**Cap and pocket heat transfer press**

**Who needs it**
- Small print shops and clubs that put heat transfers on the fronts of caps, one at a time. They want a hand-operated bench press.

**Printing**
- Print area on a cap front: at least 130 mm across by 80 mm.
- Cap fronts are printed on a curve of about 80 mm radius.
- Temperature up to 200 °C, set and displayed; ready within 15 minutes of switching on.
- At least 0.3 bar over the whole print area, for up to 30 s.
- Caps and transfers vary in thickness: the closed gap adjusts by at least 4 mm and keeps its setting.

**Handling**
- Hand force no more than 150 N. Nobody holds the press shut during the print.
- The time starts when the press closes; a sound marks its end.
- Open, the hot part stays up by itself, at least 100 mm clear of the printing surface.
- The printing surface comes at least 30 mm forward for loading, and locks.
- The cap is held taut without a second pair of hands.
- A pocket set will follow. The cap tooling must come off with hand tools.

**Size and place**
- At most 300 mm wide, 650 mm deep and 900 mm high in any position; at most 16 kg.
- Stands free on an indoor bench, and its feet stay down in normal use.

**Electrical**
- 230 V mains through a detachable lead with an IEC 60320 C13 plug.
- Both poles switched and fused; exposed metal earthed.
- The heat cuts off by itself if the control fails.

**Business**
- 400 a year. Middle price: cost matters, but so does a long life.
- Duty: 100 caps a day for five years.

**Design reasoning**

**What the curve does to the load**

The cap lies on a curved pad under a hollow hot plate that comes down vertically. A 2 mm squeeze at the crown is only 2 × cos 48° = 1.3 mm at the edges of a 130 mm print. To get 0.3 bar there I need about 0.45 bar at the crown, or some 450 N in all. I design for 540 N, which gives about 0.53 bar at the crown and 0.36 bar at the print's edge. An operator who sets the press too tight and pulls with the full 150 N can reach an estimated 1700 N. I treat that as the overload for the moving parts.

**Closing it by hand and letting go**

A plain lever loses. With the head 236 mm from its pivot, even 450 N needs 450 × 236 / 150 = 708 mm of handle. That is deeper than the bench space, and it must be held down for 30 s.

I use a toggle. The lever's crank is 186 mm long and two links of 92 mm join it to the arm. Shut, the three pins pass their line by just under 3° at the knee, and the lever rests on a domed stop, so the pad's own push keeps it closed.

The handle is heaviest about 2° before the line. The pad then gives 360 N, the links carry 1.55 times that, and their thrust passes 21 mm from the lever's pivot. With the grip at 414 mm: 360 × 1.55 × 21 / 414 = 28 N.

**Opening clear of the hands**

A head on vertical columns would stay face down over the operator's hands. A swinging arm tilts it away. At 40° the plate's lowest edge would clear the pad by only 91 mm, so the arm opens 48° and clears it by 114 mm. The pivot lies 8 mm above the crown of the hot face, so the last millimetres of closing are almost vertical and don't drag the transfer.

The arm is 25 mm square steel tube, 2.5 mm thick, mitred and welded. Bending at its knee is 32 N·m at 540 N, about 21 MPa.

Two springs behind the pivot lift the head. Open, each pulls 86 N at 56 mm, 9.6 N·m together, against an estimated 4.4 N·m from the weight. One alone gives 4.8 N·m, too close to that estimate to rely on: the head's moment has to be measured, and the springs made stronger if one can't hold it.

**Setting the pressure away from the heat**

Threaded links would put the adjustment beside the hot head, with two threads to match. Instead, the lever's pivot sits in two plates that rock on the tower. An M12 screw with a handwheel at the back tilts them through a trunnion. One turn moves the closed head about 4 mm, which is coarse, but the thread locks itself. At 540 N the screw carries 1240 N and the rocker pin 1770 N. The middle of each plate lies 12.5 mm from its cheek, so the 8 mm pin sees 883 × 12.5 / 50 = 220 MPa, and three times that at the overload. It has to be hardened.

**A flat heater for a curved face**

The hot plate is extruded aluminium, 104 × 136 mm, hollowed to a 78 mm radius and PTFE coated. A flat 500 W mica element lies on its back under a steel clamp plate. A curved element would heat the rims better but would have to be formed and clamped to the curve. Plate and clamp hold about 0.97 kJ/K, so 180 K takes 175 kJ, or 6 minutes before losses.

The thermocouple and a 235 °C cut-out sit on the aluminium itself, through windows, so they read the part that prints. Spacers 26 mm long leave an air gap below the cover's top.

**A table that a cap can go round**

A solid pedestal would be stiffer, but the cap's rim must pass below the table. The table stands on a Z-shaped support of 6 mm steel, whose foot reaches back under the load. The support slides on two dowels and the table slides in the support, each locked by a knob. A sprung rod with two hooks pulls the cap's strap down.

**Making 400 a year**

- Base: sand-cast A356 with 6 mm walls, machined and powder coated. It joins forked foot, console and tower in one piece; a die would not pay. It needs draft, cored rooms and pivot seats reamed in line.
- Plates and sheet parts: laser cut, and folded where needed. Close holes are reamed afterwards.
- Arm and lever: sawn tube welded in a jig, with the bushes reamed or drilled to size after welding.
- Toggle pins, trunnion and spacers: turned from bar.
- Hot plate and table: sawn from extrusions, drilled and tapped.
- Bought: inlet with switch, fuses and filter, element, cut-out, thermocouple, microswitch, handwheel, knobs, grips, feet and fasteners.

**Order of assembly**

1. Fit dowels, buffer, panel, head socket and inlet to the base.
2. Hang the arm on its pin, hook on the springs and draw them tight with their nuts. Put in the timer switch.
3. Trap lever and trunnion between the rocker plates on the bench, then pin them in the tower.
4. Fit the pressure screw and handwheel, then the links.
5. Stack the head and bolt it to the arm.
6. Clamp on the support with its table and tensioner.
7. Close the bottom with the power board, and fit the feet.

**Check against the brief**

- Print area: met, 154 × 90 mm both heated and padded, on a 78 mm radius.
- Temperature and warm-up: to be tested. So is evenness, since the rims lie far from the flat element.
- Pressure of 0.3 bar: to be tested. By calculation the print's edge gets 0.36 bar at full squeeze and about 0.33 bar once the toggle has locked, with the head level. A thick cap tilts the rigid head slightly, which takes pressure off one end.
- Hand force: met by calculation, 28 N plus a little for the springs and friction.
- Stays shut: met. With the screw backed off, the knee goes slightly further past its line and still locks.
- Gap adjustment of 4 mm: met, with over seven turns at about 4 mm each.
- Timing and sound: to be tested. A microswitch at the arm's heel gives the start; the timer and its buzzer belong to the circuit boards, which are not detailed here.
- Opening: met, 114 mm at the lowest edge, and the head stays up.
- Table forward: met, 39 mm. Both slides end on a stop at the print position; a support slot 12 mm longer would let the pad run that far past the middle of the head.
- Cap held taut: to be tested; the hooks pull with an estimated 7 N at rest.
- Cap tooling comes off with hand tools: met. The head unbolts and unplugs, and the table comes off with its knob. The pocket set itself is not designed.
- Size: met, 262 mm wide, about 560 mm deep when shut and 803 mm high when open.
- Mass: to be checked. It is 14.5 kg without the guard, the damper and the screw's springs, which may add 1.5 kg at most.
- Feet stay down: missed if the handle is let go on opening, which is estimated to rock the press back by 7 to 15°. It must be guided up. Above about 800 N on the pad, a hand must steady the base while the toggle is broken. Before release, a damper must slow the arm's opening, and springs under the pressure screw must keep the pad's load below 700 N at every setting, since the 800 N is an estimate; neither is in the model yet, and both have to be worked out and tested.
- Electrical: lead, switching, fusing and cut-out met by design. Base, panel, bottom board, cover and clamp plate are earthed by wire, but hot plate, arm, lever and table only through bolts and pins, so earthing is to be tested, like the insulation.
- Five years' duty: to be tested.
- Price: not costed.

Two more trade-offs remain. The cover gets too hot to hold, as there is only air under it. Before release an insulated guard, not yet in the model, must go round it, tested with the plate at 200 °C for touch and for the heat it keeps in at the lead's gland, whose seal stands 180 °C; its weight may call for stronger arm springs. The casting should bear about 900 N for good and 1700 N only as an overload, so it needs the screw's springs too, and a trial press without them must not be set tight.

design.py (build123d, millimetres) builds the pieces and their assembly, and ends with product, the parts list, where each made piece names the folder of its shop programs. Its other words: bodies: what moves as one, the first standing still; joins: how the copies of a body hold; joints: a tree, each at 0 in the pose drawn; after: joints that move first; holds_by: the pair that keeps a setting, or hand, or load; stops: copies that meet at the end of a range; loops: pins that close a linkage; followers: pushed along until they touch; springs: their two ends; cables: drawn only; order: each copy with the way it comes from, and how far; show: about six seconds of the product at work; comes_out: pulls right out; carries: the load of its use; yearly: how many are made in a year; spec: the ratings, loads, sizes and flows of such a product. Part 1 of 2:

FILE: design.py
"""Cap and pocket heat transfer press, open, with the cap head. The front is -x, the inlet side -y."""
from math import acos, asin, atan2, cos, degrees, dist, hypot, radians, sin, sqrt, tan

from build123d import *


def polar(start, length, angle):
    return start[0] + length * cos(radians(angle)), start[1] + length * sin(radians(angle))


def bearing(a, b):
    return degrees(atan2(b[1] - a[1], b[0] - a[0]))


def at(point, y=0):
    """A point of the side view (x, z), at y."""
    return point[0], y, point[1]


def within(point, origin):
    return point[0] - origin[0], point[1] - origin[1]


def hooked(spring, a, a_d, b, b_d):
    """The ends of a spring whose hooks lie round two bars."""
    return polar(a, (a_d + spring["wire"]) / 2, bearing(b, a)), polar(b, (b_d + spring["wire"]) / 2, bearing(a, b))


UP = (Align.CENTER, Align.CENTER, Align.MIN)
DOWN = (Align.CENTER, Align.CENTER, Align.MAX)
PITCH = {3: 0.5, 4: 0.7, 5: 0.8, 6: 1, 8: 1.25, 12: 1.75}
CLEAR = {3: 3.4, 4: 4.5, 6: 6.6}
PLATE, EDGE, CAST_PLAY = 5, 0.5, 1

# Base
FOOT_H, FOOT_RECESS, DECK, WALL, ROUND = 8, 5, 47, 6, 3
CONSOLE_X, CONSOLE_TOP, TOWER_TOP, BACK_X = -66, 113, 342, 131
SIDE_VIEW = [(CONSOLE_X - 1, 0), (BACK_X + 0.5, 0), (BACK_X - 1, 63), (113, 72), (105, TOWER_TOP),
             (68, TOWER_TOP), (14, 295), (0, CONSOLE_TOP), (CONSOLE_X, DECK)]
HALF_W, SIDE_DRAFT, WAIST_Z, HALF_TOP, SHOULDER_R = 86.5, 1.2, 140, 61, 14
FORK_SOLE = [(-62, 43), (-258, 43), (-348, 112), (-362, 102), (-303, 24)]
FORK_TOP = [(-62, 40), (-277, 40), (-346, 102), (-351, 97), (-291, 26)]
FORK_TIP_Z, FORK_R = 28, 24
HOLLOW_SOLE = [(-72, 37), (-260, 37), (-320, 82), (-326, 78), (-296, 23)]
HOLLOW_TOP = [(-72, 34), (-277, 34), (-297, 52), (-300, 48), (-285, 22)]
SLOT_W, SILL_Z, SILL_T = 56, 197, 16
LEDGE_FRONT, LEDGE_X, LEDGE_Z, LEDGE_T, WING_T, WING_H = 107, 166, 223, 12, 9, 17
WELL_X, WELL_Z = 86, 70  # the slot runs on down the tower's back as a well for the springs, walled off from the wiring
SHELF_Z, SHELF_T = 40, 8  # the well's floor: it anchors the springs and drains to the back
RIB_Y, RIB_H = 39, 28  # carry the beam through to the well's walls
PIVOT_BOSS, GROMMET_AT, GROMMET_D = 16, (60, 310), 12
BUFFER, BUFFER_SQUEEZE = (12, 25, 4), 0.5  # the springs press the arm's heel into it
BOARD_T, BOSS, BOSS_H = 1.5, 22, 16
BOARD_Z = FOOT_H + BOARD_T
FRONT_FEET = [(-350, y) for y in (-99, 99)]
REAR_FEET = [(116, y) for y in (-73, 73)]
BOARD_SCREWS = [(-52, y) for y in (-73, 73)]
EARTH, EARTH_LUG_WAYS, TAG_T, TAG_L = (96, -58), (155, 200), 0.8, 14
BOARD_EARTH, PANEL_EARTH, COVER_EARTH = (20, -58), (45, 0), (-45, 27)  # clinched studs
KNOB_X, DOWELS_X, DOWEL_D, DOWEL_L, DOWEL_PROUD = -163, (-202, -120), 6, 14, 4
DECK_BOSS_D, DECK_BOSS_T, DOWEL_SEAT, FOOT_THREAD = 16, 13, 5.97, 10

# Mains inlet on the near side, head socket on the far side
INLET_AT, INLET_BODY, INLET_PITCH, INLET_T = (46, 70), (33, 59), 52, 5
MAINS_KEY_AT, MAINS_KEY, MAINS_KEY_Z = (0, 20), (30, 13), INLET_T - 4
SOCKET_AT, SOCKET_D = (50, 105), 20
NEAR_SIDE = Pos(0, -HALF_W, 0) * Rot(90 - SIDE_DRAFT, 0, 0)
FAR_SIDE = Pos(0, HALF_W, 0) * Rot(90 + SIDE_DRAFT, 0, 0)
INLET = NEAR_SIDE * Pos(*INLET_AT)
INLET_SCREWS = [(u * INLET_PITCH / 2, -4) for u in (-1, 1)]
SOCKET = FAR_SIDE * Pos(*SOCKET_AT) * Rot(0, 180, 0)
GROMMET = Pos(at(GROMMET_AT, SLOT_W / 2)) * Rot(90, 0, 0)

# Control panel: x to the operator's right, y up the slope
SLOPE = bearing((CONSOLE_X, DECK), (0, CONSOLE_TOP))
PANEL = Pos(at(polar((0, CONSOLE_TOP), -44, SLOPE))) * Rot(0, -SLOPE, 0) * Rot(0, 0, -90)
PANEL_SIZE, PANEL_T, PANEL_OPENING = (138, 82), 1.5, (120, 60)
PANEL_STUDS = [(u, v) for u in (-50, 50) for v in (-35, 35)]
OVERLAY_SIZE, OVERLAY_T = (127, 74), 0.3
DISPLAY_AT, DISPLAY_SIZE = (-24, 13), (35, 18)
WINDOW_PANES, WINDOW_T = [((-20, 13), (50, 28)), ((-44, 22), (20, 10))], 0.5  # behind the overlay, it backs digits and lamps
KEYS = [(-42.5 + 13.5 * k, -13) for k in range(4)]
KEY_SIZE, KEY_R, KEY_H = (12, 15), 4.5, 0.7
KEY_HOLE = 10  # the stem of a switch comes up through it, to 0.2 under its key
LAMPS, LAMP_D = [(-49, 22), *[(0, 22 - 9 * k) for k in range(3)]], 3.2
PCB_T, POST_D, POST_L = 1.6, 4.2, 10
DISPLAY_PCB_AT, DISPLAY_PCB = (-16, 0), (84, 56)
DISPLAY_POSTS = [(u, v) for u in (-53.5, 21.5) for v in (-23.5, 6)]
POWER_PCB_AT, POWER_PCB = (9, 0), (120, 64)
POWER_POSTS = [(x, y) for x in (-55, 55) for y in (-27, 27)]
MAINS_TERMINAL, MAINS_PITCH, SIGNAL_TERMINAL, RIBBON_OUT, RIBBON_IN = (53, 0), 7.5, (-53, 0), (-28, 14), (14, 21)
VOLTS, WATTS, PAD_LOAD = 230, 500, 540  # the load is 0.4 bar on the pad

# Head and arm as they lie when shut, from the arm's pivot
ARM_PIVOT = (30, 234)
ARM_OPEN = 48
HEAD_X, CROWN = -236, -8
PLATEN_SIZE, PLATEN_SAG, PLATEN_WEB = (104, 136), 35, 11
ELEMENT_SIZE, ELEMENT_T = (96, 124), 3
NUT_H, SPACER_H, SPACER_D, SPACER_BORE = 5.2, 26, 10, 7
COVER_SIZE, COVER_H, COVER_T, COVER_GAP, CORNER_GAP = (112, 156), 78, 1, 4, 0.4
LABEL_SIZE, LABEL_T, LABEL_DROP = (20, 56), 0.5, 16
MOUNT_SIZE, MOUNT_T = (62, 76), 6
STUDS = [(x, y) for x in (-21, 21) for y in (-28, 28)]
STUD_L, STUD_DEPTH, STUD_THREAD = 65, 8, 9.5
PLATEN_TOP = CROWN + PLATEN_WEB
CLAMP_TOP = PLATEN_TOP + ELEMENT_T + PLATE
COVER_TOP = CLAMP_TOP + NUT_H + SPACER_H + COVER_T
MOUNT_TOP = COVER_TOP + MOUNT_T
CUTOUT_SCREWS, SENSOR_AT, HEAD_EARTH = [(0, -12), (0, 12)], (-36, 0), (5, 50)
CUTOUT_WINDOW, SENSOR_WINDOW, SENSOR_THREAD = 38, (26, 11), 6.5  # cut-out and probe sit on the heat plate itself
PLATEN_THREADS = [(STUDS, 6, STUD_THREAD), ([SENSOR_AT], 4, SENSOR_THREAD), (CUTOUT_SCREWS, 3, SENSOR_THREAD)]
ELEMENT_TAILS = [(40, y) for y in (-8, 8)]
GLAND_AT, GLAND_HOLE = (45, 27), 12.5  # y and z on the cover's back
TUBE, TUBE_WALL, TUBE_R = 25, 2.5, 3
ARM_RISE, NOSE_X, LINK_X, CRANK = MOUNT_TOP + TUBE / 2, -269, -253, 34
HEEL, HEEL_CUT = 34, 45  # cut on the slant, to pass the springs
LEG_L = ARM_RISE / sin(radians(CRANK))
KNEE_X = -LEG_L * cos(radians(CRANK))
BUSH_D, WELD_CHAMFER, END_PLAY = 16, 1.5, 0.5
PIVOT_BUSH_L = SLOT_W - 2 * CAST_PLAY
STOP_STUD_L, WASHER_T, STOP_NUT_H = 48, 1.6, 6.8
LUG_AT, LUG_R, LUG_ROOT, LUG_T = (3, 56), 9, (-18, 16), 3  # along the leg and behind it
SPRING_Y, SPRING_PIN_D, SPRING_PIN_L, GROOVE_D, GROOVE_W = 14, 10, 38, 6, 4
ARM = Pos(at(ARM_PIVOT)) * Rot(0, ARM_OPEN, 0)
LEG = ARM * Rot(0, CRANK, 0)
HEAD = ARM * Pos(HEAD_X, 0, 0)
LEG_LEAN = ARM_OPEN + CRANK
SILL = (ARM_PIVOT[0] + (ARM_PIVOT[1] - SILL_Z) / tan(radians(LEG_LEAN))
        - (TUBE / 2 + BUFFER[2] - BUFFER_SQUEEZE) / sin(radians(LEG_LEAN)), SILL_Z)
SILL_FOOT = polar(SILL, SILL_T, -LEG_LEAN)

# Toggle: the three pins come into line when the head is down
ROCKER_PIVOT, LEVER_PIVOT, TRUNNION = (90, 331), (42, 381), (137, 303)
ROCKER_CORNERS, EYE_R = [(167, 310), (113, 256)], 9
PIN_D, PIVOT_BORE, PIVOT_SEAT = 8, 8.1, 7.97
JOURNAL_BORE, JOURNAL_D, PRESSED_D = 10, 9.95, 8.04
SLIP_D, CLIP_D, CLIP_W, CLIP_PLAY, CLIP_LAND = 7.95, 6, 0.8, 0.2, 1.5  # the far end takes an E-clip DIN 6799
ARM_PIN_L, ROCKER_PIN_L = 146, 120
PIVOT_SEATS, LEAD_IN_D = [(ARM_PIVOT, 148), (ROCKER_PIVOT, 126)], 11  # with the width just clear of the tower's sloping sides
INNER_W = TUBE + 2 * END_PLAY
CLIP_Y = INNER_W / 2 + PLATE + CLIP_PLAY
LINK_L, LEVER_SWING = 92, 79.6
LINK_SHUT = (ARM_PIVOT[0] + LINK_X, ARM_PIVOT[1] + ARM_RISE)
THROW = dist(LINK_SHUT, LEVER_PIVOT) - LINK_L
LINK_FOOT = polar(ARM_PIVOT, dist(ARM_PIVOT, LINK_SHUT), bearing(ARM_PIVOT, LINK_SHUT) - ARM_OPEN)
SPAN = dist(LEVER_PIVOT, LINK_FOOT)
LINK_HEAD = polar(LEVER_PIVOT, THROW, bearing(LEVER_PIVOT, LINK_FOOT)
                  - degrees(acos((THROW**2 + SPAN**2 - LINK_L**2) / (2 * THROW * SPAN))))
LEVER_LOW, LEVER_HIGH = (157, 119), (282, 92)  # length and slant of each limb
LEVER_WALL, LEVER_TAIL, LEVER_CHAMFER, CAP_T = 1.5, 12, 1, 2
LEVER_KNEE, LEVER_CRANK = polar(LEVER_PIVOT, *LEVER_LOW), LEVER_LOW[1] - LEVER_HIGH[1]
BOSS_AT = polar((0, 0), dist(LEVER_KNEE, LINK_HEAD), bearing(LEVER_KNEE, LINK_HEAD) - LEVER_HIGH[1])  # along the upper limb and before it
LOWER_LIMB = Pos(at(LEVER_PIVOT)) * Rot(0, -LEVER_LOW[1], 0)
UPPER_LIMB = Pos(at(LEVER_KNEE)) * Rot(0, -LEVER_HIGH[1], 0)
CROSSBAR_X, CROSSBAR_D, CROSSBAR_L = 268, 18, 256
GRIP_D, GRIP_BORE, GRIP_L, GRIP_END = 27, 17.5, 115, 3
TRUNNION_D, TRUNNION_L, SCREW_D, SCREW_L, SCREW_TOP = 22, INNER_W - END_PLAY, 12, 185, 376
ROCKER_SPACER_L, ROCKER_SPACER_BORE = SLOT_W / 2 - INNER_W / 2 - PLATE - CAST_PLAY, 8.2
BALL_R, COLLAR_H, SEAT_D, SEAT_BORE = 11, 8.5, 19, 14  # the screw's foot tilts in its seat
BALL_Z = LEDGE_Z - SEAT_D / 2 + BALL_R * sqrt(2)
WHEEL_D, WHEEL_H, WHEEL_Z, HUB_D, HUB_H, LOBES = 68, 16, 361, 22, 15, 7

# Arm springs and timer switch
ARM_SPRING = dict(wire=2.8, outer=23, active_coils=40, free_length=148)  # either one alone holds the open head up
EYE_X, EYE_SHANK = 104, 35  # the springs are hooked on with the eyes let up, and drawn tight by the nuts
EYE_BOLTS = {6: (9, 5, 4, 10), 4: (14, 3.3, 2.6, 5)}  # by thread: height of the eye, its mean radius, its wire, its collar
SWITCH_AT, SWITCH_TILT, SWITCH_SETTING = (62, 302), 35, 3  # set by sliding its bracket along the ledge, from behind
SWITCH_SIZE, SWITCH_HOLES = (27.8, 10.3, 15.9), [(11.1, -5.15), (-11.1, 5.15)]  # V3 microswitch
SWITCH_HINGE, SWITCH_ARM, SWITCH_DROOP = (11, -SWITCH_SIZE[2] / 2 - 1), 28, 20
SWITCH = Pos(SWITCH_AT) * Rot(0, 0, SWITCH_TILT)  # in the side view
BRACKET_T, BRACKET_X, BRACKET_KNEE, BRACKET_REACH, BRACKET_FOOT = 2, (109, 122), 255, 21.5, (164, 12)
BRACKET_SCREWS = [(x, 20.5) for x in (141, 156)]

# Table, support and cap tensioner
TABLE_R, TABLE_W, TABLE_L, TABLE_SIDE, PAD_T, PAD_SQUEEZE = 68, 120, 90, 14, 10, 2
TABLE_X, TABLE_STUD_X, TABLE_DOWEL_X, TABLE_SLIDE = ARM_PIVOT[0] + HEAD_X, -15, -38, (-12, 0)  # slid back, it is centred under the head
TABLE_AXIS = ARM_PIVOT[1] + CROWN + PAD_SQUEEZE - PAD_T - TABLE_R
TABLE_ARC = degrees(asin(TABLE_W / 2 / TABLE_R))
TABLE_Z = TABLE_AXIS + TABLE_R * cos(radians(TABLE_ARC)) - TABLE_SIDE
TABLE_STUD_L, TABLE_STUD_DEPTH, TABLE_THREAD = 30, 12, 14
ARCH_R, ARCH_Z = TABLE_R + PAD_T + COVER_GAP, CROWN - TABLE_R - PAD_T - COVER_TOP
SUPPORT_W, SUPPORT_T, SUPPORT_SLANT = 62, 6, 54
BEND_R = 12
SUPPORT_REAR, SUPPORT_HEEL, SUPPORT_FRONT = -82, -230, -264
SUPPORT_SLOT, SLOT_D = (DOWELS_X[0], -93), 6.2  # slid back, the support stops on its front dowel
TABLE_SLOT = (TABLE_X + TABLE_DOWEL_X + TABLE_SLIDE[0], TABLE_X + TABLE_STUD_X + TABLE_SLIDE[1])
LOW_BEND = (SUPPORT_HEEL, DECK + SUPPORT_T + BEND_R)
WEB_START = polar(LOW_BEND, SUPPORT_T + BEND_R, SUPPORT_SLANT + 90)
WEB_L = (TABLE_Z - SUPPORT_T - BEND_R - WEB_START[1] - BEND_R * cos(radians(SUPPORT_SLANT))) / sin(radians(SUPPORT_SLANT))
HIGH_BEND = polar(polar(WEB_START, WEB_L, SUPPORT_SLANT), BEND_R, SUPPORT_SLANT + 90)
WEB = Pos(at(WEB_START)) * Rot(0, -SUPPORT_SLANT, 0)
AXLE_UP, AXLE_D, AXLE_L, AXLE_SCREWS, WEB_EYE_UP = 5, 8, 74, (-18, 18), 50
AXLE_AT = polar(polar(WEB_START, AXLE_UP, SUPPORT_SLANT), AXLE_D / 2, SUPPORT_SLANT + 90)
ROD_D, ROD_R, ROD_Y, ROD_DROP = 5, 8, 34.5, 9.5
ROD_REAR, ROD_HOOK, ROD_SHOULDER, ROD_BOW, BOW_R = 58, 28, 26, 55, 16
TAB_SIZE, TAB_T, TAB_HOLE = 14, 3, 8.3
BOW_TIP = ROD_SHOULDER + ROD_Y / tan(radians(ROD_BOW))
BOW_X = BOW_TIP - BOW_R / cos(radians(90 - ROD_BOW)) + BOW_R
TENSION_REST = degrees(asin((AXLE_AT[1] - DECK - SUPPORT_T - ROD_D / 2) / hypot(ROD_REAR, ROD_DROP)) - atan2(ROD_DROP, ROD_REAR))
TENSION_LIFT = TENSION_REST + degrees(asin((AXLE_AT[1] - DECK - ROD_D / 2) / hypot(BOW_X, ROD_DROP)) - atan2(ROD_DROP, BOW_X))
TENSIONER = Pos(at(AXLE_AT)) * Rot(0, TENSION_REST, 0)
TENSION_SPRING = dict(wire=1.6, outer=13, active_coils=30, free_length=70)

# Where the springs are hooked
SPRING_TOP = polar(polar(ARM_PIVOT, LUG_AT[0], -LEG_LEAN), LUG_AT[1], 90 - LEG_LEAN)
SPRING_EYES = [Pos(EYE_X, y, SHELF_Z) for y in (-SPRING_Y, SPRING_Y)]
SPRING_FOOT = (EYE_X, SHELF_Z + sum(EYE_BOLTS[6][:2]))
WEB_EYE = polar(polar(WEB_START, WEB_EYE_UP, SUPPORT_SLANT), sum(EYE_BOLTS[4][:2]), SUPPORT_SLANT + 90)
BOW_AT = polar(polar(AXLE_AT, -BOW_X, -TENSION_REST), -ROD_DROP, 90 - TENSION_REST)
ARM_SPRING_ENDS = hooked(ARM_SPRING, SPRING_FOOT, EYE_BOLTS[6][2], SPRING_TOP, GROOVE_D)
TENSION_SPRING_ENDS = hooked(TENSION_SPRING, BOW_AT, ROD_D, WEB_EYE, EYE_BOLTS[4][2])


def tapped(d, depth):
    """The room of a blind tapped hole, down from z = 0."""
    core, drilled = (d - PITCH[d]) / 2, depth + 2 * PITCH[d]
    with BuildPart() as hole:
        with BuildSketch(Plane.XZ):
            Polygon((0, 0), (0, -drilled - 0.6 * core), (core, -drilled), (core, -depth), (d / 2, -depth), (d / 2, 0), align=None)
        revolve()
    return hole.part


def mirrored(points):
    return [*points, *[(x, -y) for x, y in reversed(points)]][::-1]


def housing(inset=0):
    """Console and tower, or the room in them."""
    waist = HALF_W - WAIST_Z * tan(radians(SIDE_DRAFT))
    front_view = [(HALF_W, 0), (waist, WAIST_Z), (HALF_TOP - 1, TOWER_TOP + 9)]
    with BuildPart() as body:
        with BuildSketch(Plane.XZ):
            Polygon(*SIDE_VIEW, align=None)
            offset(amount=-inset, kind=Kind.INTERSECTION) if inset else None
        extrude(amount=HALF_W, both=True)
        with BuildSketch(Plane.YZ) as front:
            Polygon(*[(y - inset, z) for y, z in front_view], *[(inset - y, z) for y, z in front_view[::-1]], align=None)
            fillet(front.vertices().group_by(Axis.Y)[1], 200 - inset)
        extrude(amount=200, both=True, mode=Mode.INTERSECT)
        split(bisect_by=Plane.XY.offset(FOOT_H))
        shoulder = lambda e: abs((e % 0.5).Y) > 0.999 and e.center().Z > SILL_Z and e.center().X < ROCKER_PIVOT[0]
        waistline = lambda e: e.geom_type == GeomType.LINE and abs(e.center().Y) > HALF_TOP and abs((e % 0).X) > 0.999 and e.center().Z < SILL_Z
        fillet(body.edges().filter_by(shoulder), SHOULDER_R - inset)
        fillet([e for e in body.edges() - body.edges().group_by(Axis.Z)[0] if not (shoulder(e) or waistline(e))], ROUND)
    return body.part


def fork(sole, top, inset=0):
    """The beam with its two front legs, or the room under it."""
    with BuildPart() as body:
        for outline, z in ((sole, FOOT_H), (top, DECK - inset)):
            with BuildSketch(Plane.XY.offset(z)) as plan:
                Polygon(*mirrored(outline), align=None)
                fillet([v for v in plan.vertices() if (round(v.X), round(abs(v.Y))) in (outline[1], outline[4])], FORK_R)
        loft(ruled=True)
        with BuildSketch(Plane.YZ):
            edge, tip = FORK_TOP[0][1] + 1, FORK_SOLE[2][1]
            Polygon((-tip, 0), (tip, 0), (tip, FORK_TIP_Z - inset), (edge, DECK - inset), (edge, DECK + 1),
                    (-edge, DECK + 1), (-edge, DECK - inset), (-tip, FORK_TIP_Z - inset), align=None)
        extrude(amount=-400, mode=Mode.INTERSECT)
    return body.part


def ledge():
    with BuildPart() as body:
        with BuildSketch(Plane.XZ):
            sole, root = LEDGE_Z - LEDGE_T, SIDE_VIEW[4][0] - 1
            Polygon((root, sole), (LEDGE_X, sole), (LEDGE_X - 0.5, sole + WING_H), (root, TOWER_TOP - 4), align=None)
        extrude(amount=HALF_TOP, both=True)
        with BuildSketch(Plane.YZ), Locations((0, sole)):
            Trapezoid(SLOT_W + 2 * WING_T, TOWER_TOP - sole, 90 - SIDE_DRAFT, align=(Align.CENTER, Align.MIN))
        extrude(amount=LEDGE_X, mode=Mode.INTERSECT)
    return body.part

def base_casting():
    with BuildPart() as room:
        add(housing(WALL))
        with Locations((0, 0, SILL_Z)):  # inner walls of the cheeks
            Box(300, SLOT_W + 2 * WALL, 200, align=UP, mode=Mode.SUBTRACT)
        fillet([e for e in room.edges(Select.LAST) if e.center().Z > SILL_Z + 1], ROUND - 1)
        with BuildSketch(Plane.XZ):  # sill, and the walls of the well
            under = SILL_FOOT[1] - WALL
            Polygon((0, SILL_Z), (0, under), (SILL_FOOT[0] - WALL / 2, under), (WELL_X - WALL, WELL_Z - WALL / 3),
                    (WELL_X - WALL, BOARD_Z), (200, BOARD_Z), (200, SILL_Z), align=None)
        extrude(amount=SLOT_W / 2 + WALL, both=True, mode=Mode.SUBTRACT)
        with BuildSketch(Plane.XZ):  # bosses join the two walls of each cheek at the pins
            for pivot, wall in ((ARM_PIVOT, 180), (ROCKER_PIVOT, 45)):
                SlotCenterPoint(polar(pivot, PIVOT_BOSS / 2, wall), pivot, PIVOT_BOSS)
        extrude(amount=HALF_W, both=True, mode=Mode.SUBTRACT)
        with Locations((WELL_X, 0, SHELF_Z)):
            Box(60, 2 * HALF_W, SHELF_T, align=(Align.MIN, Align.CENTER, Align.MAX), mode=Mode.SUBTRACT)
        with BuildSketch(Plane.XY.offset(BOARD_Z)):  # ribs
            with Locations((WELL_X - WALL / 2 - 100, 0)):
                Rectangle(200 + WALL, 2 * RIB_Y + WALL)
                Rectangle(200 - WALL, 2 * RIB_Y - WALL, mode=Mode.SUBTRACT)
        extrude(amount=RIB_H, mode=Mode.SUBTRACT)
        with Locations(*[(x, y, BOARD_Z) for x, y in BOARD_SCREWS + REAR_FEET]):
            Cylinder(BOSS / 2 + 2, BOSS_H, align=UP, mode=Mode.SUBTRACT)
    with BuildPart() as hollow:
        add(fork(HOLLOW_SOLE, HOLLOW_TOP, WALL))
        fillet(hollow.edges().filter_by(lambda e: e.bounding_box().min.Z > DECK - 2 * WALL and abs((e % 0.5).Y) < 0.99 and e.length > 150), ROUND)
        with Locations(*[(x, 0, DECK) for x in (KNOB_X, *DOWELS_X)]):
            Cylinder(DECK_BOSS_D / 2, DECK_BOSS_T, align=DOWN, mode=Mode.SUBTRACT)
    with BuildPart() as slot:  # between the cheeks, and on down as the well; ledge and shelf bridge it
        with BuildSketch(Plane.XZ):
            Polygon((0, SILL_Z), SILL, SILL_FOOT, (WELL_X, WELL_Z), (WELL_X, 0), (200, 0), (200, 400), (0, 400), align=None)
            for corner, thickness in (((LEDGE_FRONT, LEDGE_Z), LEDGE_T), ((WELL_X, SHELF_Z), SHELF_T)):
                with Locations(corner):
                    Rectangle(200, thickness, align=(Align.MIN, Align.MAX), mode=Mode.SUBTRACT)
        extrude(amount=SLOT_W / 2, both=True)
        fillet((slot.edges() - slot.edges().filter_by(Axis.Y)).filter_by_position(Axis.Z, 1, SILL_Z - 1).filter_by_position(Axis.X, 1, 199), ROUND - 1)
    with BuildPart() as base:
        add(housing())
        add(fork(FORK_SOLE, FORK_TOP))
        add(ledge())
        add([room.part, hollow.part, slot.part], mode=Mode.SUBTRACT)
        with Locations(GROMMET):
            Hole(GROMMET_D / 2, WALL + 1)
        with BuildSketch(Plane(PANEL)):
            RectangleRounded(*PANEL_OPENING, ROUND)
        with BuildSketch(Plane(INLET)):
            RectangleRounded(*[side + 2 * CAST_PLAY for side in INLET_BODY], ROUND)
        extrude(amount=WALL + 1, both=True, mode=Mode.SUBTRACT)
    return base.part


def make_base():
    with BuildPart() as base:
        add(base_casting())
        with Locations(*[Pos(at(p, -width / 2)) * Rot(90, 0, 0) for p, width in PIVOT_SEATS]):
            CounterSinkHole(PIVOT_SEAT / 2, LEAD_IN_D / 2, 2 * HALF_W, 90)
        with Locations((TRUNNION[0], 0, LEDGE_Z)):
            CounterSinkHole(SEAT_BORE / 2, SEAT_D / 2, LEDGE_T + 1, 90)
        with Locations(*[(x, y, LEDGE_Z) for x, y in BRACKET_SCREWS]):
            Hole(4 / 2, LEDGE_T + 1)
        with Locations(*[(x, 0, DECK) for x in DOWELS_X]):
            Hole(DOWEL_SEAT / 2, DECK_BOSS_T + 1)
        with Locations((KNOB_X, 0, DECK)):
            Hole(6 / 2, DECK_BOSS_T + 1)
        with Locations(*SPRING_EYES):
            Hole(CLEAR[6] / 2, SHELF_T + 1)
        with Locations((*EARTH, SHELF_Z)):
            Hole(4 / 2, SHELF_T + 1)
        with Locations(*[Pos(x, y, FOOT_H) * Rot(180, 0, 0) for x, y in FRONT_FEET],
                       *[Pos(x, y, BOARD_Z) * Rot(180, 0, 0) for x, y in REAR_FEET + BOARD_SCREWS]):
            add(tapped(4, FOOT_THREAD), mode=Mode.SUBTRACT)
        with Locations(*[PANEL * Pos(p) for p in PANEL_STUDS]):
            Hole(CLEAR[3] / 2, WALL + 1)
        with Locations(*[INLET * Pos(p) for p in INLET_SCREWS]):
            Hole(3 / 2, WALL + 1)
        with Locations(SOCKET):
            Hole(SOCKET_D / 2, WALL + 1)
    return base.part


def make_bottom_board():
    front, back = CONSOLE_X + WALL + CAST_PLAY, BACK_X - WALL - 2 * CAST_PLAY
    with BuildPart() as board:
        with BuildSketch():
            with Locations(((front + back) / 2, 0)):
                RectangleRounded(back - front, 2 * (HALF_W - WALL - 2 * CAST_PLAY), ROUND)
            with Locations((back, 0)):  # open under the well
                RectangleRounded(2 * (back - WELL_X), SLOT_W, ROUND, mode=Mode.SUBTRACT)
            with Locations(*REAR_FEET, *BOARD_SCREWS):
                Circle(CLEAR[4] / 2, mode=Mode.SUBTRACT)
            with Locations(POWER_PCB_AT), Locations(*POWER_POSTS):
                Circle(POST_D / 2, mode=Mode.SUBTRACT)
            with Locations(BOARD_EARTH):
                Circle(4 / 2, mode=Mode.SUBTRACT)
            with Locations((-15, 0)), GridLocations(8, 118, 4, 2):  # vents
                SlotOverall(26, 3, rotation=90, mode=Mode.SUBTRACT)
        extrude(amount=BOARD_T)
    return board.part


def window_outline(play=0):
    with BuildSketch() as outline:
        for centre, size in WINDOW_PANES:
            with Locations(centre):
                RectangleRounded(*[side + play for side in size], 2)
    return outline.sketch


def make_panel_plate():
    with BuildPart() as plate:
        with BuildSketch():
            RectangleRounded(*PANEL_SIZE, 2)
            add(window_outline(0.6), mode=Mode.SUBTRACT)
            for places, d in ((KEYS, KEY_HOLE), (PANEL_STUDS, 3), (DISPLAY_POSTS, POST_D), ([PANEL_EARTH], 4)):
                with Locations(*places):
                    Circle(d / 2, mode=Mode.SUBTRACT)
        extrude(amount=PANEL_T)
    return plate.part


def embossed(z, size):
    """A block under the level z, with the four keys raised on it."""
    with BuildPart() as block:
        with Locations((0, 0, z)):
            Box(*size, 10, align=DOWN)
        with BuildSketch(Plane.XY.offset(z)), Locations(*KEYS):
            RectangleRounded(*KEY_SIZE, KEY_R)
        extrude(amount=KEY_H, taper=40)
    return block.part


def overlay_blank():
    with BuildSketch() as blank:
        RectangleRounded(*OVERLAY_SIZE, 7)
        with Locations(DISPLAY_AT):
            RectangleRounded(*DISPLAY_SIZE, 1, mode=Mode.SUBTRACT)
        with Locations(*LAMPS):
            Circle(LAMP_D / 2, mode=Mode.SUBTRACT)
    return blank.sketch


def make_overlay():
    with BuildPart() as overlay:
        extrude(overlay_blank(), amount=OVERLAY_T + KEY_H)
        add(embossed(OVERLAY_T, PANEL_SIZE), mode=Mode.INTERSECT)
        add(embossed(0, PANEL_SIZE), mode=Mode.SUBTRACT)
    return overlay.part


def slab(size, corner, thickness, holes=()):
    """A rounded rectangle of sheet, with holes as (places, diameter)."""
    with BuildPart() as sheet:
        with BuildSketch():
            RectangleRounded(*size, corner)
            for places, d in holes:
                with Locations(*places):
                    Circle(d / 2, mode=Mode.SUBTRACT)
        extrude(amount=thickness)
    return sheet.part


def make_window():
    with BuildPart() as window:
        extrude(window_outline(), amount=WINDOW_T)
    return window.part


def make_display_board():
    return slab(DISPLAY_PCB, 2, PCB_T, [([within(p, DISPLAY_PCB_AT) for p in DISPLAY_POSTS], 3.2)])


def make_power_board():
    return slab(POWER_PCB, 2, PCB_T, [(POWER_POSTS, 3.2)])


def make_switch_bracket():
    """Stands in the side view's coordinates; its foot is folded toward -z."""
    (x0, x1), (length, width, height), t = BRACKET_X, SWITCH_SIZE, BRACKET_T
    corner = lambda u, v: tuple((SWITCH * Pos(u * (length / 2 + 3), v * (height / 2 + 1.5))).position)[:2]
    with BuildPart() as bracket:
        with BuildSketch() as upright:
            Polygon((x0, LEDGE_Z + 2 * t), (x1, LEDGE_Z + 2 * t), (x1, BRACKET_KNEE + x1 - x0), corner(1, 1), corner(-1, 1),
                    corner(-1, -1), corner(1, -1), (x0, BRACKET_KNEE), align=None)
            fillet(upright.vertices().filter_by_position(Axis.Y, BRACKET_KNEE - 1, TOWER_TOP), 3)
            with Locations(SWITCH), Locations(*SWITCH_HOLES):
                Circle(CLEAR[3] / 2, mode=Mode.SUBTRACT)
        extrude(amount=-t)
        with BuildSketch(Plane.YZ.offset(x0)):
            with BuildLine():
                FilletPolyline((BRACKET_KNEE - 5, -t / 2), (LEDGE_Z + t / 2, -t / 2), (LEDGE_Z + t / 2, -BRACKET_REACH), radius=1.5 * t)
            trace(line_width=t)
        extrude(amount=x1 - x0)
        with BuildSketch(Plane.XZ.offset(-LEDGE_Z)):
            with Locations((x1, -BRACKET_REACH)):
                Rectangle(BRACKET_FOOT[0] - x1, BRACKET_FOOT[1], align=Align.MIN)
            with Locations(*[(x, width / 2 - y) for x, y in BRACKET_SCREWS]):
                SlotCenterToCenter(2 * SWITCH_SETTING, CLEAR[4], mode=Mode.SUBTRACT)
        extrude(amount=-t)
    return bracket.part


def square_tube(start, end, wall, start_bevel=0, end_bevel=0):
    """Along x; a bevel leans the top of its cut toward +x."""
    with BuildPart() as tube:
        with BuildSketch(Plane.YZ.offset(start - TUBE)):
            RectangleRounded(TUBE, TUBE, TUBE_R)
            RectangleRounded(TUBE - 2 * wall, TUBE - 2 * wall, TUBE_R - wall, mode=Mode.SUBTRACT)
        extrude(amount=end - start + 2 * TUBE)
        for x, inward, bevel in ((start, 1, start_bevel), (end, -1, end_bevel)):
            split(bisect_by=Plane((x, 0, 0), z_dir=at(polar((0, 0), inward, -bevel))))
    return tube.part


def make_arm_nose():
    with BuildPart() as nose:
        add(square_tube(NOSE_X, KNEE_X, TUBE_WALL, end_bevel=CRANK / 2))
        with Locations(Pos(LINK_X, 0, 0) * Rot(90, 0, 0), Pos(HEAD_X, 0, 0)):
            Hole(BUSH_D / 2)
    return nose.part


def make_arm_leg():
    with BuildPart() as leg:
        add(square_tube(-LEG_L, HEEL, TUBE_WALL, -CRANK / 2, -HEEL_CUT))
        with Locations(Rot(90, 0, 0)):
            Hole(BUSH_D / 2)
    return leg.part


def sleeve(d, bore, length, edge=0):
    with BuildPart() as part:
        Cylinder(d / 2, length, align=UP)
        if edge:
            chamfer(part.edges().filter_by(GeomType.CIRCLE), edge)
        if bore:
            Hole(bore / 2)
    return part.part


def make_nose_bush():  # for the link pin and for the stop stud; welded in its chamfers and dressed flush
    return sleeve(BUSH_D, JOURNAL_BORE, TUBE, WELD_CHAMFER)


def make_pivot_bush():
    return sleeve(BUSH_D, PIVOT_BORE, PIVOT_BUSH_L, EDGE)


def make_rocker_spacer():
    return sleeve(BUSH_D, ROCKER_SPACER_BORE, ROCKER_SPACER_L, EDGE)


def make_head_spacer():
    return sleeve(SPACER_D, SPACER_BORE, SPACER_H, EDGE)


def make_arm_pin():
    return sleeve(PIN_D, 0, ARM_PIN_L, EDGE)


def make_rocker_pin():
    return sleeve(PIN_D, 0, ROCKER_PIN_L, EDGE)


def make_crossbar():
    return sleeve(CROSSBAR_D, CROSSBAR_D - 2 * LEVER_WALL, CROSSBAR_L)


def rounded_tip(centre, radius, a, b):
    """The outline from a round a circle's far side to b, with tangent flanks."""
    turn = lambda p, way: polar(centre, radius, bearing(centre, p) + way * degrees(acos(radius / dist(centre, p))))
    first, last = turn(a, 1), turn(b, -1)
    Polyline(last, b, a, first)
    RadiusArc(first, last, -radius)


def make_heel_lug():
    with BuildPart() as lug:
        with BuildSketch():
            with BuildLine():
                rounded_tip(LUG_AT, LUG_R, (LUG_ROOT[1], TUBE / 2), (LUG_ROOT[0], TUBE / 2))
            make_face()
            with Locations(LUG_AT):
                Circle(SPRING_PIN_D / 2, mode=Mode.SUBTRACT)
        extrude(amount=LUG_T)
    return lug.part


def make_spring_pin():
    with BuildPart() as pin:
        Cylinder(SPRING_PIN_D / 2, SPRING_PIN_L)
        chamfer(pin.edges().filter_by(GeomType.CIRCLE), EDGE)
        with Locations((0, 0, -SPRING_Y), (0, 0, SPRING_Y)):
            Cylinder(SPRING_PIN_D, GROOVE_W, mode=Mode.SUBTRACT)
            Cylinder(GROOVE_D / 2, GROOVE_W)
    return pin.part


def make_mounting_plate():
    return slab(MOUNT_SIZE, 4, MOUNT_T, [(STUDS, CLEAR[6]), ([(0, 0)], 8)])


def make_lever_foot():
    with BuildPart() as foot:
        add(square_tube(-LEVER_TAIL, LEVER_LOW[0], LEVER_WALL, end_bevel=LEVER_CRANK / 2))
        with Locations(Rot(90, 0, 0)):
            Hole(BUSH_D / 2)
    return foot.part


def make_lever():
    with BuildPart() as lever:
        add(square_tube(0, LEVER_HIGH[0], LEVER_WALL, -LEVER_CRANK / 2))
        for place, d in ((BOSS_AT, BUSH_D), ((CROSSBAR_X, 0), CROSSBAR_D)):
            with Locations(Pos(at(place)) * Rot(90, 0, 0)):
                Hole(d / 2)
    return lever.part


def make_lever_bush():  # welded in its chamfers and dressed flush
    return sleeve(BUSH_D, JOURNAL_BORE, TUBE, LEVER_CHAMFER)


def make_lever_cap():
    return slab((TUBE, TUBE), TUBE_R, CAP_T)


def make_link():
    with BuildPart() as link:
        with BuildSketch():
            with Locations((LINK_L / 2, 0)):
                SlotCenterToCenter(LINK_L, 2 * EYE_R)
            with Locations((0, 0), (LINK_L, 0)):
                Circle(PIN_D / 2, mode=Mode.SUBTRACT)
        extrude(amount=PLATE)
    return link.part


def make_toggle_plate():
    nose, upper, lower, trunnion = (within(p, ROCKER_PIVOT) for p in (LEVER_PIVOT, *ROCKER_CORNERS, TRUNNION))
    with BuildPart() as plate:
        with BuildSketch() as outline:
            with BuildLine():
                rounded_tip(nose, EYE_R, upper, lower)
            make_face()
            fillet(outline.vertices().filter_by_position(Axis.X, 0, 100), 2)
            for place, d in (((0, 0), PIVOT_BORE), (nose, PIN_D), (trunnion, JOURNAL_BORE)):
                with Locations(place):
                    Circle(d / 2, mode=Mode.SUBTRACT)
        extrude(amount=PLATE)
    return plate.part


def make_toggle_pin():
    """Pressed into the near plate on the bench; the far plate slips on behind a clip."""
    with BuildPart() as pin:
        Cylinder(JOURNAL_D / 2, INNER_W)
        Cylinder(PRESSED_D / 2, INNER_W / 2 + PLATE, align=UP)
        Cylinder(SLIP_D / 2, CLIP_Y + CLIP_W + CLIP_LAND, align=DOWN)
        ends = pin.edges().group_by(Axis.Z)
        chamfer(ends[0] + ends[-1], EDGE)
        with Locations((0, 0, -CLIP_Y)):
            Cylinder(PIN_D, CLIP_W, align=DOWN, mode=Mode.SUBTRACT)
            Cylinder(CLIP_D / 2, CLIP_W, align=DOWN)
    return pin.part


def make_trunnion():
    with BuildPart() as trunnion:
        Cylinder(TRUNNION_D / 2, TRUNNION_L)
        Cylinder(JOURNAL_D / 2, INNER_W + 2 * PLATE)
        ends = trunnion.edges().group_by(Axis.Z)
        chamfer(ends[0] + ends[-1], EDGE)
        with Locations(Rot(90, 0, 0)):
            Hole(SCREW_D / 2)
    return trunnion.part


def make_ball_collar():
    """Origin at the ball's centre."""
    with BuildPart() as collar:
        Sphere(BALL_R)
        Cylinder(BALL_R + 1, COLLAR_H, align=DOWN, mode=Mode.INTERSECT)
        Hole(SCREW_D / 2)
    return collar.part


def make_heat_plate():
    """Origin at the crown of the PTFE-coated face."""
    (length, width), r = PLATEN_SIZE, TABLE_R + PAD_T
    with BuildPart() as plate:
        with BuildSketch(Plane.YZ) as section:
            with Locations((0, PLATEN_WEB)):
                Rectangle(width, PLATEN_WEB + PLATEN_SAG, align=(Align.CENTER, Align.MAX))
            with Locations((0, -r)):
                Circle(r, mode=Mode.SUBTRACT)
        extrude(amount=length / 2, both=True)
        for places, d, depth in PLATEN_THREADS:
            with Locations(*[(x, y, PLATEN_WEB) for x, y in places]):
                add(tapped(d, depth), mode=Mode.SUBTRACT)
    return plate.part


def windowed(thickness, holes):
    """The element's outline, with windows for the cut-out and the probe."""
    with BuildPart() as sheet:
        add(slab(ELEMENT_SIZE, 4, thickness, [*holes, ([(0, 0)], CUTOUT_WINDOW)]))
        with BuildSketch(), Locations((SENSOR_AT[0], SENSOR_AT[1] + TAG_L / 2)):
            SlotOverall(*SENSOR_WINDOW, rotation=90)
        extrude(amount=thickness, mode=Mode.SUBTRACT)
    return sheet.part


def make_clamp_plate():
    return windowed(PLATE, [(STUDS, CLEAR[6]), (ELEMENT_TAILS, 9), ([HEAD_EARTH], 4)])

def make_cover():
    """Origin in the middle of its top face; four skirts, bent at one thickness."""
    (length, width), t = COVER_SIZE, COVER_T
    with BuildPart() as cover:
        for plane, span, across in ((Plane.XZ, length, width), (Plane.YZ, width, length)):
            with BuildSketch(plane):
                with BuildLine():
                    edge = (span - t) / 2
                    FilletPolyline((-edge, -COVER_H), (-edge, -t / 2), (edge, -t / 2), (edge, -COVER_H), radius=1.5 * t)
                trace(line_width=t)
            extrude(amount=across / 2 - 3 * t, both=True)
        with Locations((0, 0, -3 * t)):  # the skirts close the corners below the reliefs
            with GridLocations(length - t, 0, 2, 1):
                Box(t, width, COVER_H - 3 * t, align=DOWN)
            with GridLocations(0, width - t, 1, 2):
                Box(length - 2 * t - 2 * CORNER_GAP, t, COVER_H - 3 * t, align=DOWN)
        with Locations(Pos(0, 0, ARCH_Z) * Rot(0, 90, 0)):
            Hole(ARCH_R)
        with Locations(*STUDS):
            Hole(CLEAR[6] / 2)
        for (y, z), d in ((GLAND_AT, GLAND_HOLE), (COVER_EARTH, 4)):
            with Locations(Pos(length / 2, y, z - COVER_TOP) * Rot(0, 90, 0)):
                Hole(d / 2, 2 * t)
    return cover.part


def make_label_plate():
    return slab(LABEL_SIZE, 1, LABEL_T)


def make_table():
    with BuildPart() as table:
        with BuildSketch(Plane.YZ):
            with BuildLine():
                half = TABLE_W / 2
                Polyline((-half, TABLE_SIDE), (-half, 0), (half, 0), (half, TABLE_SIDE))
                RadiusArc((half, TABLE_SIDE), (-half, TABLE_SIDE), -TABLE_R)
            make_face()
        extrude(amount=TABLE_L / 2, both=True)
        with Locations(Pos(TABLE_STUD_X, 0, 0) * Rot(180, 0, 0)):
            add(tapped(6, TABLE_THREAD), mode=Mode.SUBTRACT)
        with Locations((TABLE_DOWEL_X, 0, 0)):
            Hole(DOWEL_SEAT / 2, DOWEL_L)
    return table.part


def make_pad():
    """Origin on the table's axis."""
    with BuildPart() as pad:
        with BuildSketch(Plane.YZ):
            with BuildLine():
                CenterArc((0, 0), TABLE_R + PAD_T / 2, 90 - TABLE_ARC, 2 * TABLE_ARC)
            trace(line_width=PAD_T)
        extrude(amount=TABLE_L / 2, both=True)
    return pad.part


def make_support():
    mid = BEND_R + SUPPORT_T / 2
    reach = mid / tan(radians(SUPPORT_SLANT / 2))
    low, high = DECK + SUPPORT_T / 2, TABLE_Z - SUPPORT_T / 2
    with BuildPart() as support:
        with BuildSketch(Plane.XZ):
            with BuildLine():
                FilletPolyline((SUPPORT_REAR, low), (LOW_BEND[0] - reach, low), (HIGH_BEND[0] + reach, high), (SUPPORT_FRONT, high), radius=mid)
            trace(line_width=SUPPORT_T)
        extrude(amount=SUPPORT_W / 2, both=True)
        for (front, rear), z in ((SUPPORT_SLOT, DECK), (TABLE_SLOT, TABLE_Z - SUPPORT_T)):
            with BuildSketch(Plane.XY.offset(z)):
                with Locations(((front + rear) / 2, 0)):
                    SlotCenterToCenter(rear - front, SLOT_D)
            extrude(amount=SUPPORT_T, mode=Mode.SUBTRACT)
        with Locations(*[WEB * Pos(AXLE_UP, y) for y in AXLE_SCREWS]):
            Hole(CLEAR[4] / 2, SUPPORT_T + 1)
        with Locations(WEB * Pos(WEB_EYE_UP, 0)):
            Hole(4 / 2, SUPPORT_T + 1)
    return support.part


def make_axle():
    with BuildPart() as axle:
        add(sleeve(AXLE_D, 0, AXLE_L, EDGE))
        with Locations(*[Pos(0, 0, AXLE_L / 2 + y) * Rot(90, 0, 0) for y in AXLE_SCREWS]):
            Hole(4 / 2)
    return axle.part


def make_tension_rod():
    side = [(ROD_REAR, ROD_Y - ROD_HOOK), (ROD_REAR, ROD_Y), (-ROD_SHOULDER, ROD_Y)]
    corners = [*side, (-BOW_TIP, 0), *[(x, -y) for x, y in reversed(side)]]
    with BuildPart() as rod:
        with BuildLine() as path:
            FilletPolyline(*corners, radius=[ROD_R, ROD_R, BOW_R, ROD_R, ROD_R])
        with BuildSketch(Plane(path.line @ 0, z_dir=path.line % 0)):
            Circle(ROD_D / 2)
        sweep()
    return rod.part


def make_tension_lug():
    return slab((TAB_SIZE, TAB_SIZE), 1, TAB_T, [([(0, 0)], TAB_HOLE)])


def make_arm_spring():
    return sleeve(ARM_SPRING["outer"], ARM_SPRING["outer"] - 2 * ARM_SPRING["wire"], dist(*ARM_SPRING_ENDS))


def make_tension_spring():
    return sleeve(TENSION_SPRING["outer"], TENSION_SPRING["outer"] - 2 * TENSION_SPRING["wire"], dist(*TENSION_SPRING_ENDS))


# Bought parts


def pan_screw(d, length):
    head_d, head_h = {3: (5.6, 2.4), 4: (8, 3.1)}[d]
    with BuildPart() as screw:
        Cylinder(head_d / 2, head_h, align=UP)
        fillet(screw.edges().sort_by(Axis.Z)[-1], head_h / 2)
        Cylinder(d / 2, length, align=DOWN)
    return screw.part


def nut(d, flats, height):
    with BuildPart() as part:
        with BuildSketch():
            RegularPolygon(flats / 2, 6, major_radius=False)
            Circle(d / 2, mode=Mode.SUBTRACT)
        extrude(amount=height)
    return part.part


def hex_screw(d, length, flats, head_h):
    with BuildPart() as screw:
        with BuildSketch():
            RegularPolygon(flats / 2, 6, major_radius=False)
        extrude(amount=head_h)
        Cylinder(d / 2, length, align=DOWN)
    return screw.part


def cap_screw(d, length, head_d):
    with BuildPart() as screw:
        Cylinder(head_d / 2, d, align=UP)
        Cylinder(d / 2, length, align=DOWN)
    return screw.part


def dome_nut(d, flats):
    with BuildPart() as part:
        Cylinder(0.475 * flats, 2 * d, align=UP)
        fillet(part.edges().sort_by(Axis.Z)[-1], 0.47 * flats)
        add(nut(d, flats, 0.8 * d))
        Hole(d / 2, 1.2 * d)
    return part.part


def rod(d, length):
    with BuildPart() as part:
        Cylinder(d / 2, length, align=DOWN)
    return part.part


def make_eye_bolt(d, shank):
    height, radius, wire, collar = EYE_BOLTS[d]
    with BuildPart() as bolt:
        with Locations((0, 0, height)):
            Torus(radius, wire / 2, rotation=(0, 90, 0))
        Cylinder(collar / 2, height - radius + 0.5, align=UP)
        Cylinder(d / 2, shank, align=DOWN)
    return bolt.part


def make_foot():
    with BuildPart() as foot:
        Cone(6, 7.5, FOOT_H, align=UP)
        Hole(CLEAR[4] / 2)
        Hole(8.4 / 2, FOOT_RECESS)
    return foot.part


def make_grommet():
    with BuildPart() as grommet:
        Cylinder(GROMMET_D / 2 + 2, 1.5, align=UP)
        Cylinder(GROMMET_D / 2 + 0.2, WALL + 2, align=DOWN)
        Hole(2)
    return grommet.part


def make_pin_clip():
    with BuildPart() as clip:
        with BuildSketch():
            Circle(CLIP_D)
            Circle(CLIP_D / 2, mode=Mode.SUBTRACT)
            Rectangle(CLIP_D, 5.26, align=(Align.MIN, Align.CENTER), mode=Mode.SUBTRACT)
        extrude(amount=0.7)
    return clip.part


def make_grip():
    with BuildPart() as grip:
        Cylinder(GRIP_D / 2, GRIP_L, align=UP)
        fillet(grip.edges().filter_by(GeomType.CIRCLE), 1.5)
        Hole(GRIP_BORE / 2, GRIP_L - GRIP_END)
    return grip.part


def make_handwheel():
    with BuildPart() as wheel:
        with BuildSketch(Plane.XZ):
            with Locations((0, HUB_H + WHEEL_H / 2)):
                Ellipse(WHEEL_D / 2, WHEEL_H / 2)
            Rectangle(HUB_D, HUB_H + WHEEL_H / 2, align=(Align.CENTER, Align.MIN))
            split(bisect_by=Plane.YZ)
        revolve()
        with PolarLocations(WHEEL_D / 2 + 4, LOBES, start_angle=234):
            Hole(9)
        Hole(SCREW_D / 2, SCREW_TOP - WHEEL_Z + 3)
    return wheel.part


def make_support_knob():
    with BuildPart() as knob:
        Cylinder(5, 6, align=UP)
        with BuildSketch(Plane.XY.offset(6)):
            Circle(8)
            with PolarLocations(9.5, 8):
                Circle(2.5, mode=Mode.SUBTRACT)
        extrude(amount=10)
        Cylinder(3, 17, align=DOWN)
    return knob.part


def make_table_knob():
    with BuildPart() as knob:
        Cylinder(6, 7.8, align=UP)
        with Locations((0, 0, 7.8)):
            Cylinder(12, 6, align=UP)
        Hole(3)
    return knob.part


def make_element():
    with BuildPart() as element:
        add(windowed(ELEMENT_T, [(STUDS, 7)]))
        with Locations(*ELEMENT_TAILS):
            Cylinder(3, ELEMENT_T + PLATE + 6, align=UP)
    return element.part


def make_cutout():
    with BuildPart() as cutout:
        with BuildSketch():
            SlotCenterToCenter(dist(*CUTOUT_SCREWS), 8, rotation=90)
            with Locations(*CUTOUT_SCREWS):
                Circle(CLEAR[3] / 2, mode=Mode.SUBTRACT)
        extrude(amount=1)
        Cylinder(8, 12, align=UP)
        with Locations((0, 0, 10)):
            Box(30, 6.3, 0.8)
    return cutout.part


def make_ring_tag():
    with BuildPart() as tag:
        with BuildSketch():
            Circle(4)
            Rectangle(TAG_L, 3, align=(Align.MIN, Align.CENTER))
            Circle(4.3 / 2, mode=Mode.SUBTRACT)
        extrude(amount=TAG_T)
        with Locations((TAG_L, 0, 0)):
            Box(8, 3, 3, align=(Align.MAX, Align.CENTER, Align.MIN))
    return tag.part


def make_gland():
    with BuildPart() as gland:
        add(nut(12, 15, 3.5))
        Cylinder(6, 8, align=DOWN)
        Cylinder(6, 5.5, align=UP)
        with Locations((0, 0, 5.5)):
            Cylinder(8.3, 16.5, align=UP)
        fillet(gland.edges().sort_by(Axis.Z)[-1], 3)
        Hole(3.3)
    return gland.part


def make_inlet():
    """Mates with an IEC 60320 C13 plug: the mouth and the pins are those of a C14 inlet."""
    with BuildPart() as inlet:
        with BuildSketch():
            Polygon((19, -38), (35, -4), (17, 38), (-17, 38), (-35, -4), (-19, -38), align=None)
            with Locations(*INLET_SCREWS):
                Circle(CLEAR[3] / 2, mode=Mode.SUBTRACT)
        extrude(amount=INLET_T)
        with BuildSketch():
            RectangleRounded(*INLET_BODY, ROUND)
        extrude(amount=-38)
        with Locations((0, 0, INLET_T)):
            with Locations(MAINS_KEY_AT):
                Box(MAINS_KEY[0] + 1, MAINS_KEY[1] + 1, 8, align=DOWN, mode=Mode.SUBTRACT)
            with Locations((0, 3.5)):  # fuse drawer
                Box(32, 12, 2, align=DOWN, mode=Mode.SUBTRACT)
                Box(30.5, 10.5, 2, align=DOWN)
        for width, height, corner, depth in ((31, 23, 8, 1.5), (24.5, 16.5, 4.5, 17)):
            with BuildSketch(Plane.XY.offset(INLET_T)) as mouth:
                with Locations((0, -17)):
                    Rectangle(width, height)
                chamfer(mouth.vertices().group_by(Axis.Y)[0], corner)
            extrude(amount=-depth, mode=Mode.SUBTRACT)
        with Locations((-7, -15, -12), (7, -15, -12), (0, -19, -12)):
            Box(2, 4, 15, align=UP)
    return inlet.part


def make_mains_rocker():
    width, height = MAINS_KEY
    with BuildPart() as rocker:
        with BuildSketch(Plane.YZ):
            Polygon((-height / 2, 0), (0, -4), (height / 2, 0), (height / 2 - 1, 8), (0, 5), (-height / 2 + 0.5, 4.5), align=None)
        extrude(amount=width / 2, both=True)
    return rocker.part


def make_head_socket():
    with BuildPart() as socket:
        Cylinder(13, 3, align=UP)
        Cylinder(SOCKET_D / 2, 12, align=UP)
        Cylinder(SOCKET_D / 2, 20, align=DOWN)
        with Locations((0, 0, 12)):
            Hole(7.5, 10)
    return socket.part


def make_head_plug():
    with BuildPart() as plug:
        Cylinder(7.5, 10, align=DOWN)
        Cylinder(12, 24, align=UP)
        with Locations(Pos(0, 0, 14) * Rot(-90, 0, 0)):
            Cylinder(7, 28, align=UP)
    return plug.part


def make_microswitch():
    length, width, height = SWITCH_SIZE
    return slab((length, height), 2, width, [(SWITCH_HOLES, 3.1)])


def make_switch_lever():
    with BuildPart() as lever:
        Cylinder(1, 4.5)
        Box(SWITCH_ARM, 0.5, 4.5, align=(Align.MIN, Align.CENTER, Align.CENTER))
    return lever.part


ACROSS, FLIP = Rot(90, 0, 0), Rot(180, 0, 0)
BASE_BOND, HEAD_BOND = Pos(*EARTH, SHELF_Z - SHELF_T) * FLIP, HEAD * Pos(*HEAD_EARTH, CLAMP_TOP)
SENSOR = HEAD * Pos(*SENSOR_AT, PLATEN_TOP) * Rot(0, 0, 90)
SHEET_BONDS = [HEAD * Pos(COVER_SIZE[0] / 2 - COVER_T, *COVER_EARTH) * Rot(0, -90, 90),
               PANEL * Pos(PANEL_EARTH) * Rot(180, 0, -90), Pos(*BOARD_EARTH, BOARD_Z)]
EARTH_LUGS = [*[BASE_BOND * Pos(0, 0, k * TAG_T) * Rot(0, 0, -a) for k, a in enumerate(EARTH_LUG_WAYS, 1)],
              *[bond * Pos(0, 0, TAG_T) for bond in (HEAD_BOND, *SHEET_BONDS)]]


def across(point, y, angle=0):
    """Lays a piece's x and y in the side view; its z runs from y toward the near side."""
    return Pos(at(point, y)) * ACROSS * Rot(0, 0, angle)


def between(a, b, y=0):
    return Pos(at(a, y)) * Rot(0, 90 - bearing(a, b), 0)


if __name__ == "__main__":
    sides = (-INNER_W / 2, INNER_W / 2 + PLATE)
    panel_face = PANEL * Pos(0, 0, PANEL_T)
    display_back = PANEL * Pos(0, 0, PANEL_T - POST_L - PCB_T)
    power = Pos(*POWER_PCB_AT, FOOT_H)
    feet = [Pos(p) for p in FRONT_FEET + REAR_FEET]
    screw_axis = lambda z: Pos(TRUNNION[0], 0, z)
    stop = HEAD * Pos(0, 0, MOUNT_TOP + TUBE)
    cover_back = HEAD * Pos(COVER_SIZE[0] / 2, *GLAND_AT) * Rot(0, 90, 0)
    handle = UPPER_LIMB * across((CROSSBAR_X, 0), 0)
    table = Pos(TABLE_X, 0, TABLE_Z)
    switch = across(SWITCH_AT, SWITCH_SIZE[1] / 2, SWITCH_TILT)
    toggle_pins = (LEVER_PIVOT, LINK_HEAD, LINK_FOOT)
    foot, pin, dowel, tag, m3x6 = make_foot(), make_toggle_pin(), sleeve(DOWEL_D, 0, DOWEL_L, 0.6), make_ring_tag(), pan_screw(3, 6)
    assembly = Compound(children=[
        Pos(0, 0, 0) * make_base(),  # Base-1
        Pos(0, 0, FOOT_H) * make_bottom_board(),  # Bottom board-1
        *[place * foot for place in feet],  # Foot
        *[place * Pos(0, 0, FOOT_RECESS) * FLIP * pan_screw(4, 10) for place in feet],  # Foot screw
        *[Pos(x, y, FOOT_H) * FLIP * pan_screw(4, 10) for x, y in BOARD_SCREWS],  # Board screw
        *[Pos(x, 0, DECK + DOWEL_PROUD - DOWEL_L) * dowel for x in DOWELS_X],  # Deck dowel
        *[place * make_eye_bolt(6, EYE_SHANK) for place in SPRING_EYES],  # Spring eye
        *[place * Pos(0, 0, -SHELF_T) * FLIP * sleeve(12, 6.4, WASHER_T) for place in SPRING_EYES],  # Eye washer
        *[place * Pos(0, 0, -SHELF_T - WASHER_T) * FLIP * nut(6, 10, 7) for place in SPRING_EYES],  # Eye nut
        Pos(at(polar(SILL, SILL_T / 2, -LEG_LEAN))) * Rot(0, LEG_LEAN, 0) * slab(BUFFER[:2], 1, BUFFER[2]),  # Buffer-1
        GROMMET * make_grommet(),  # Grommet-1
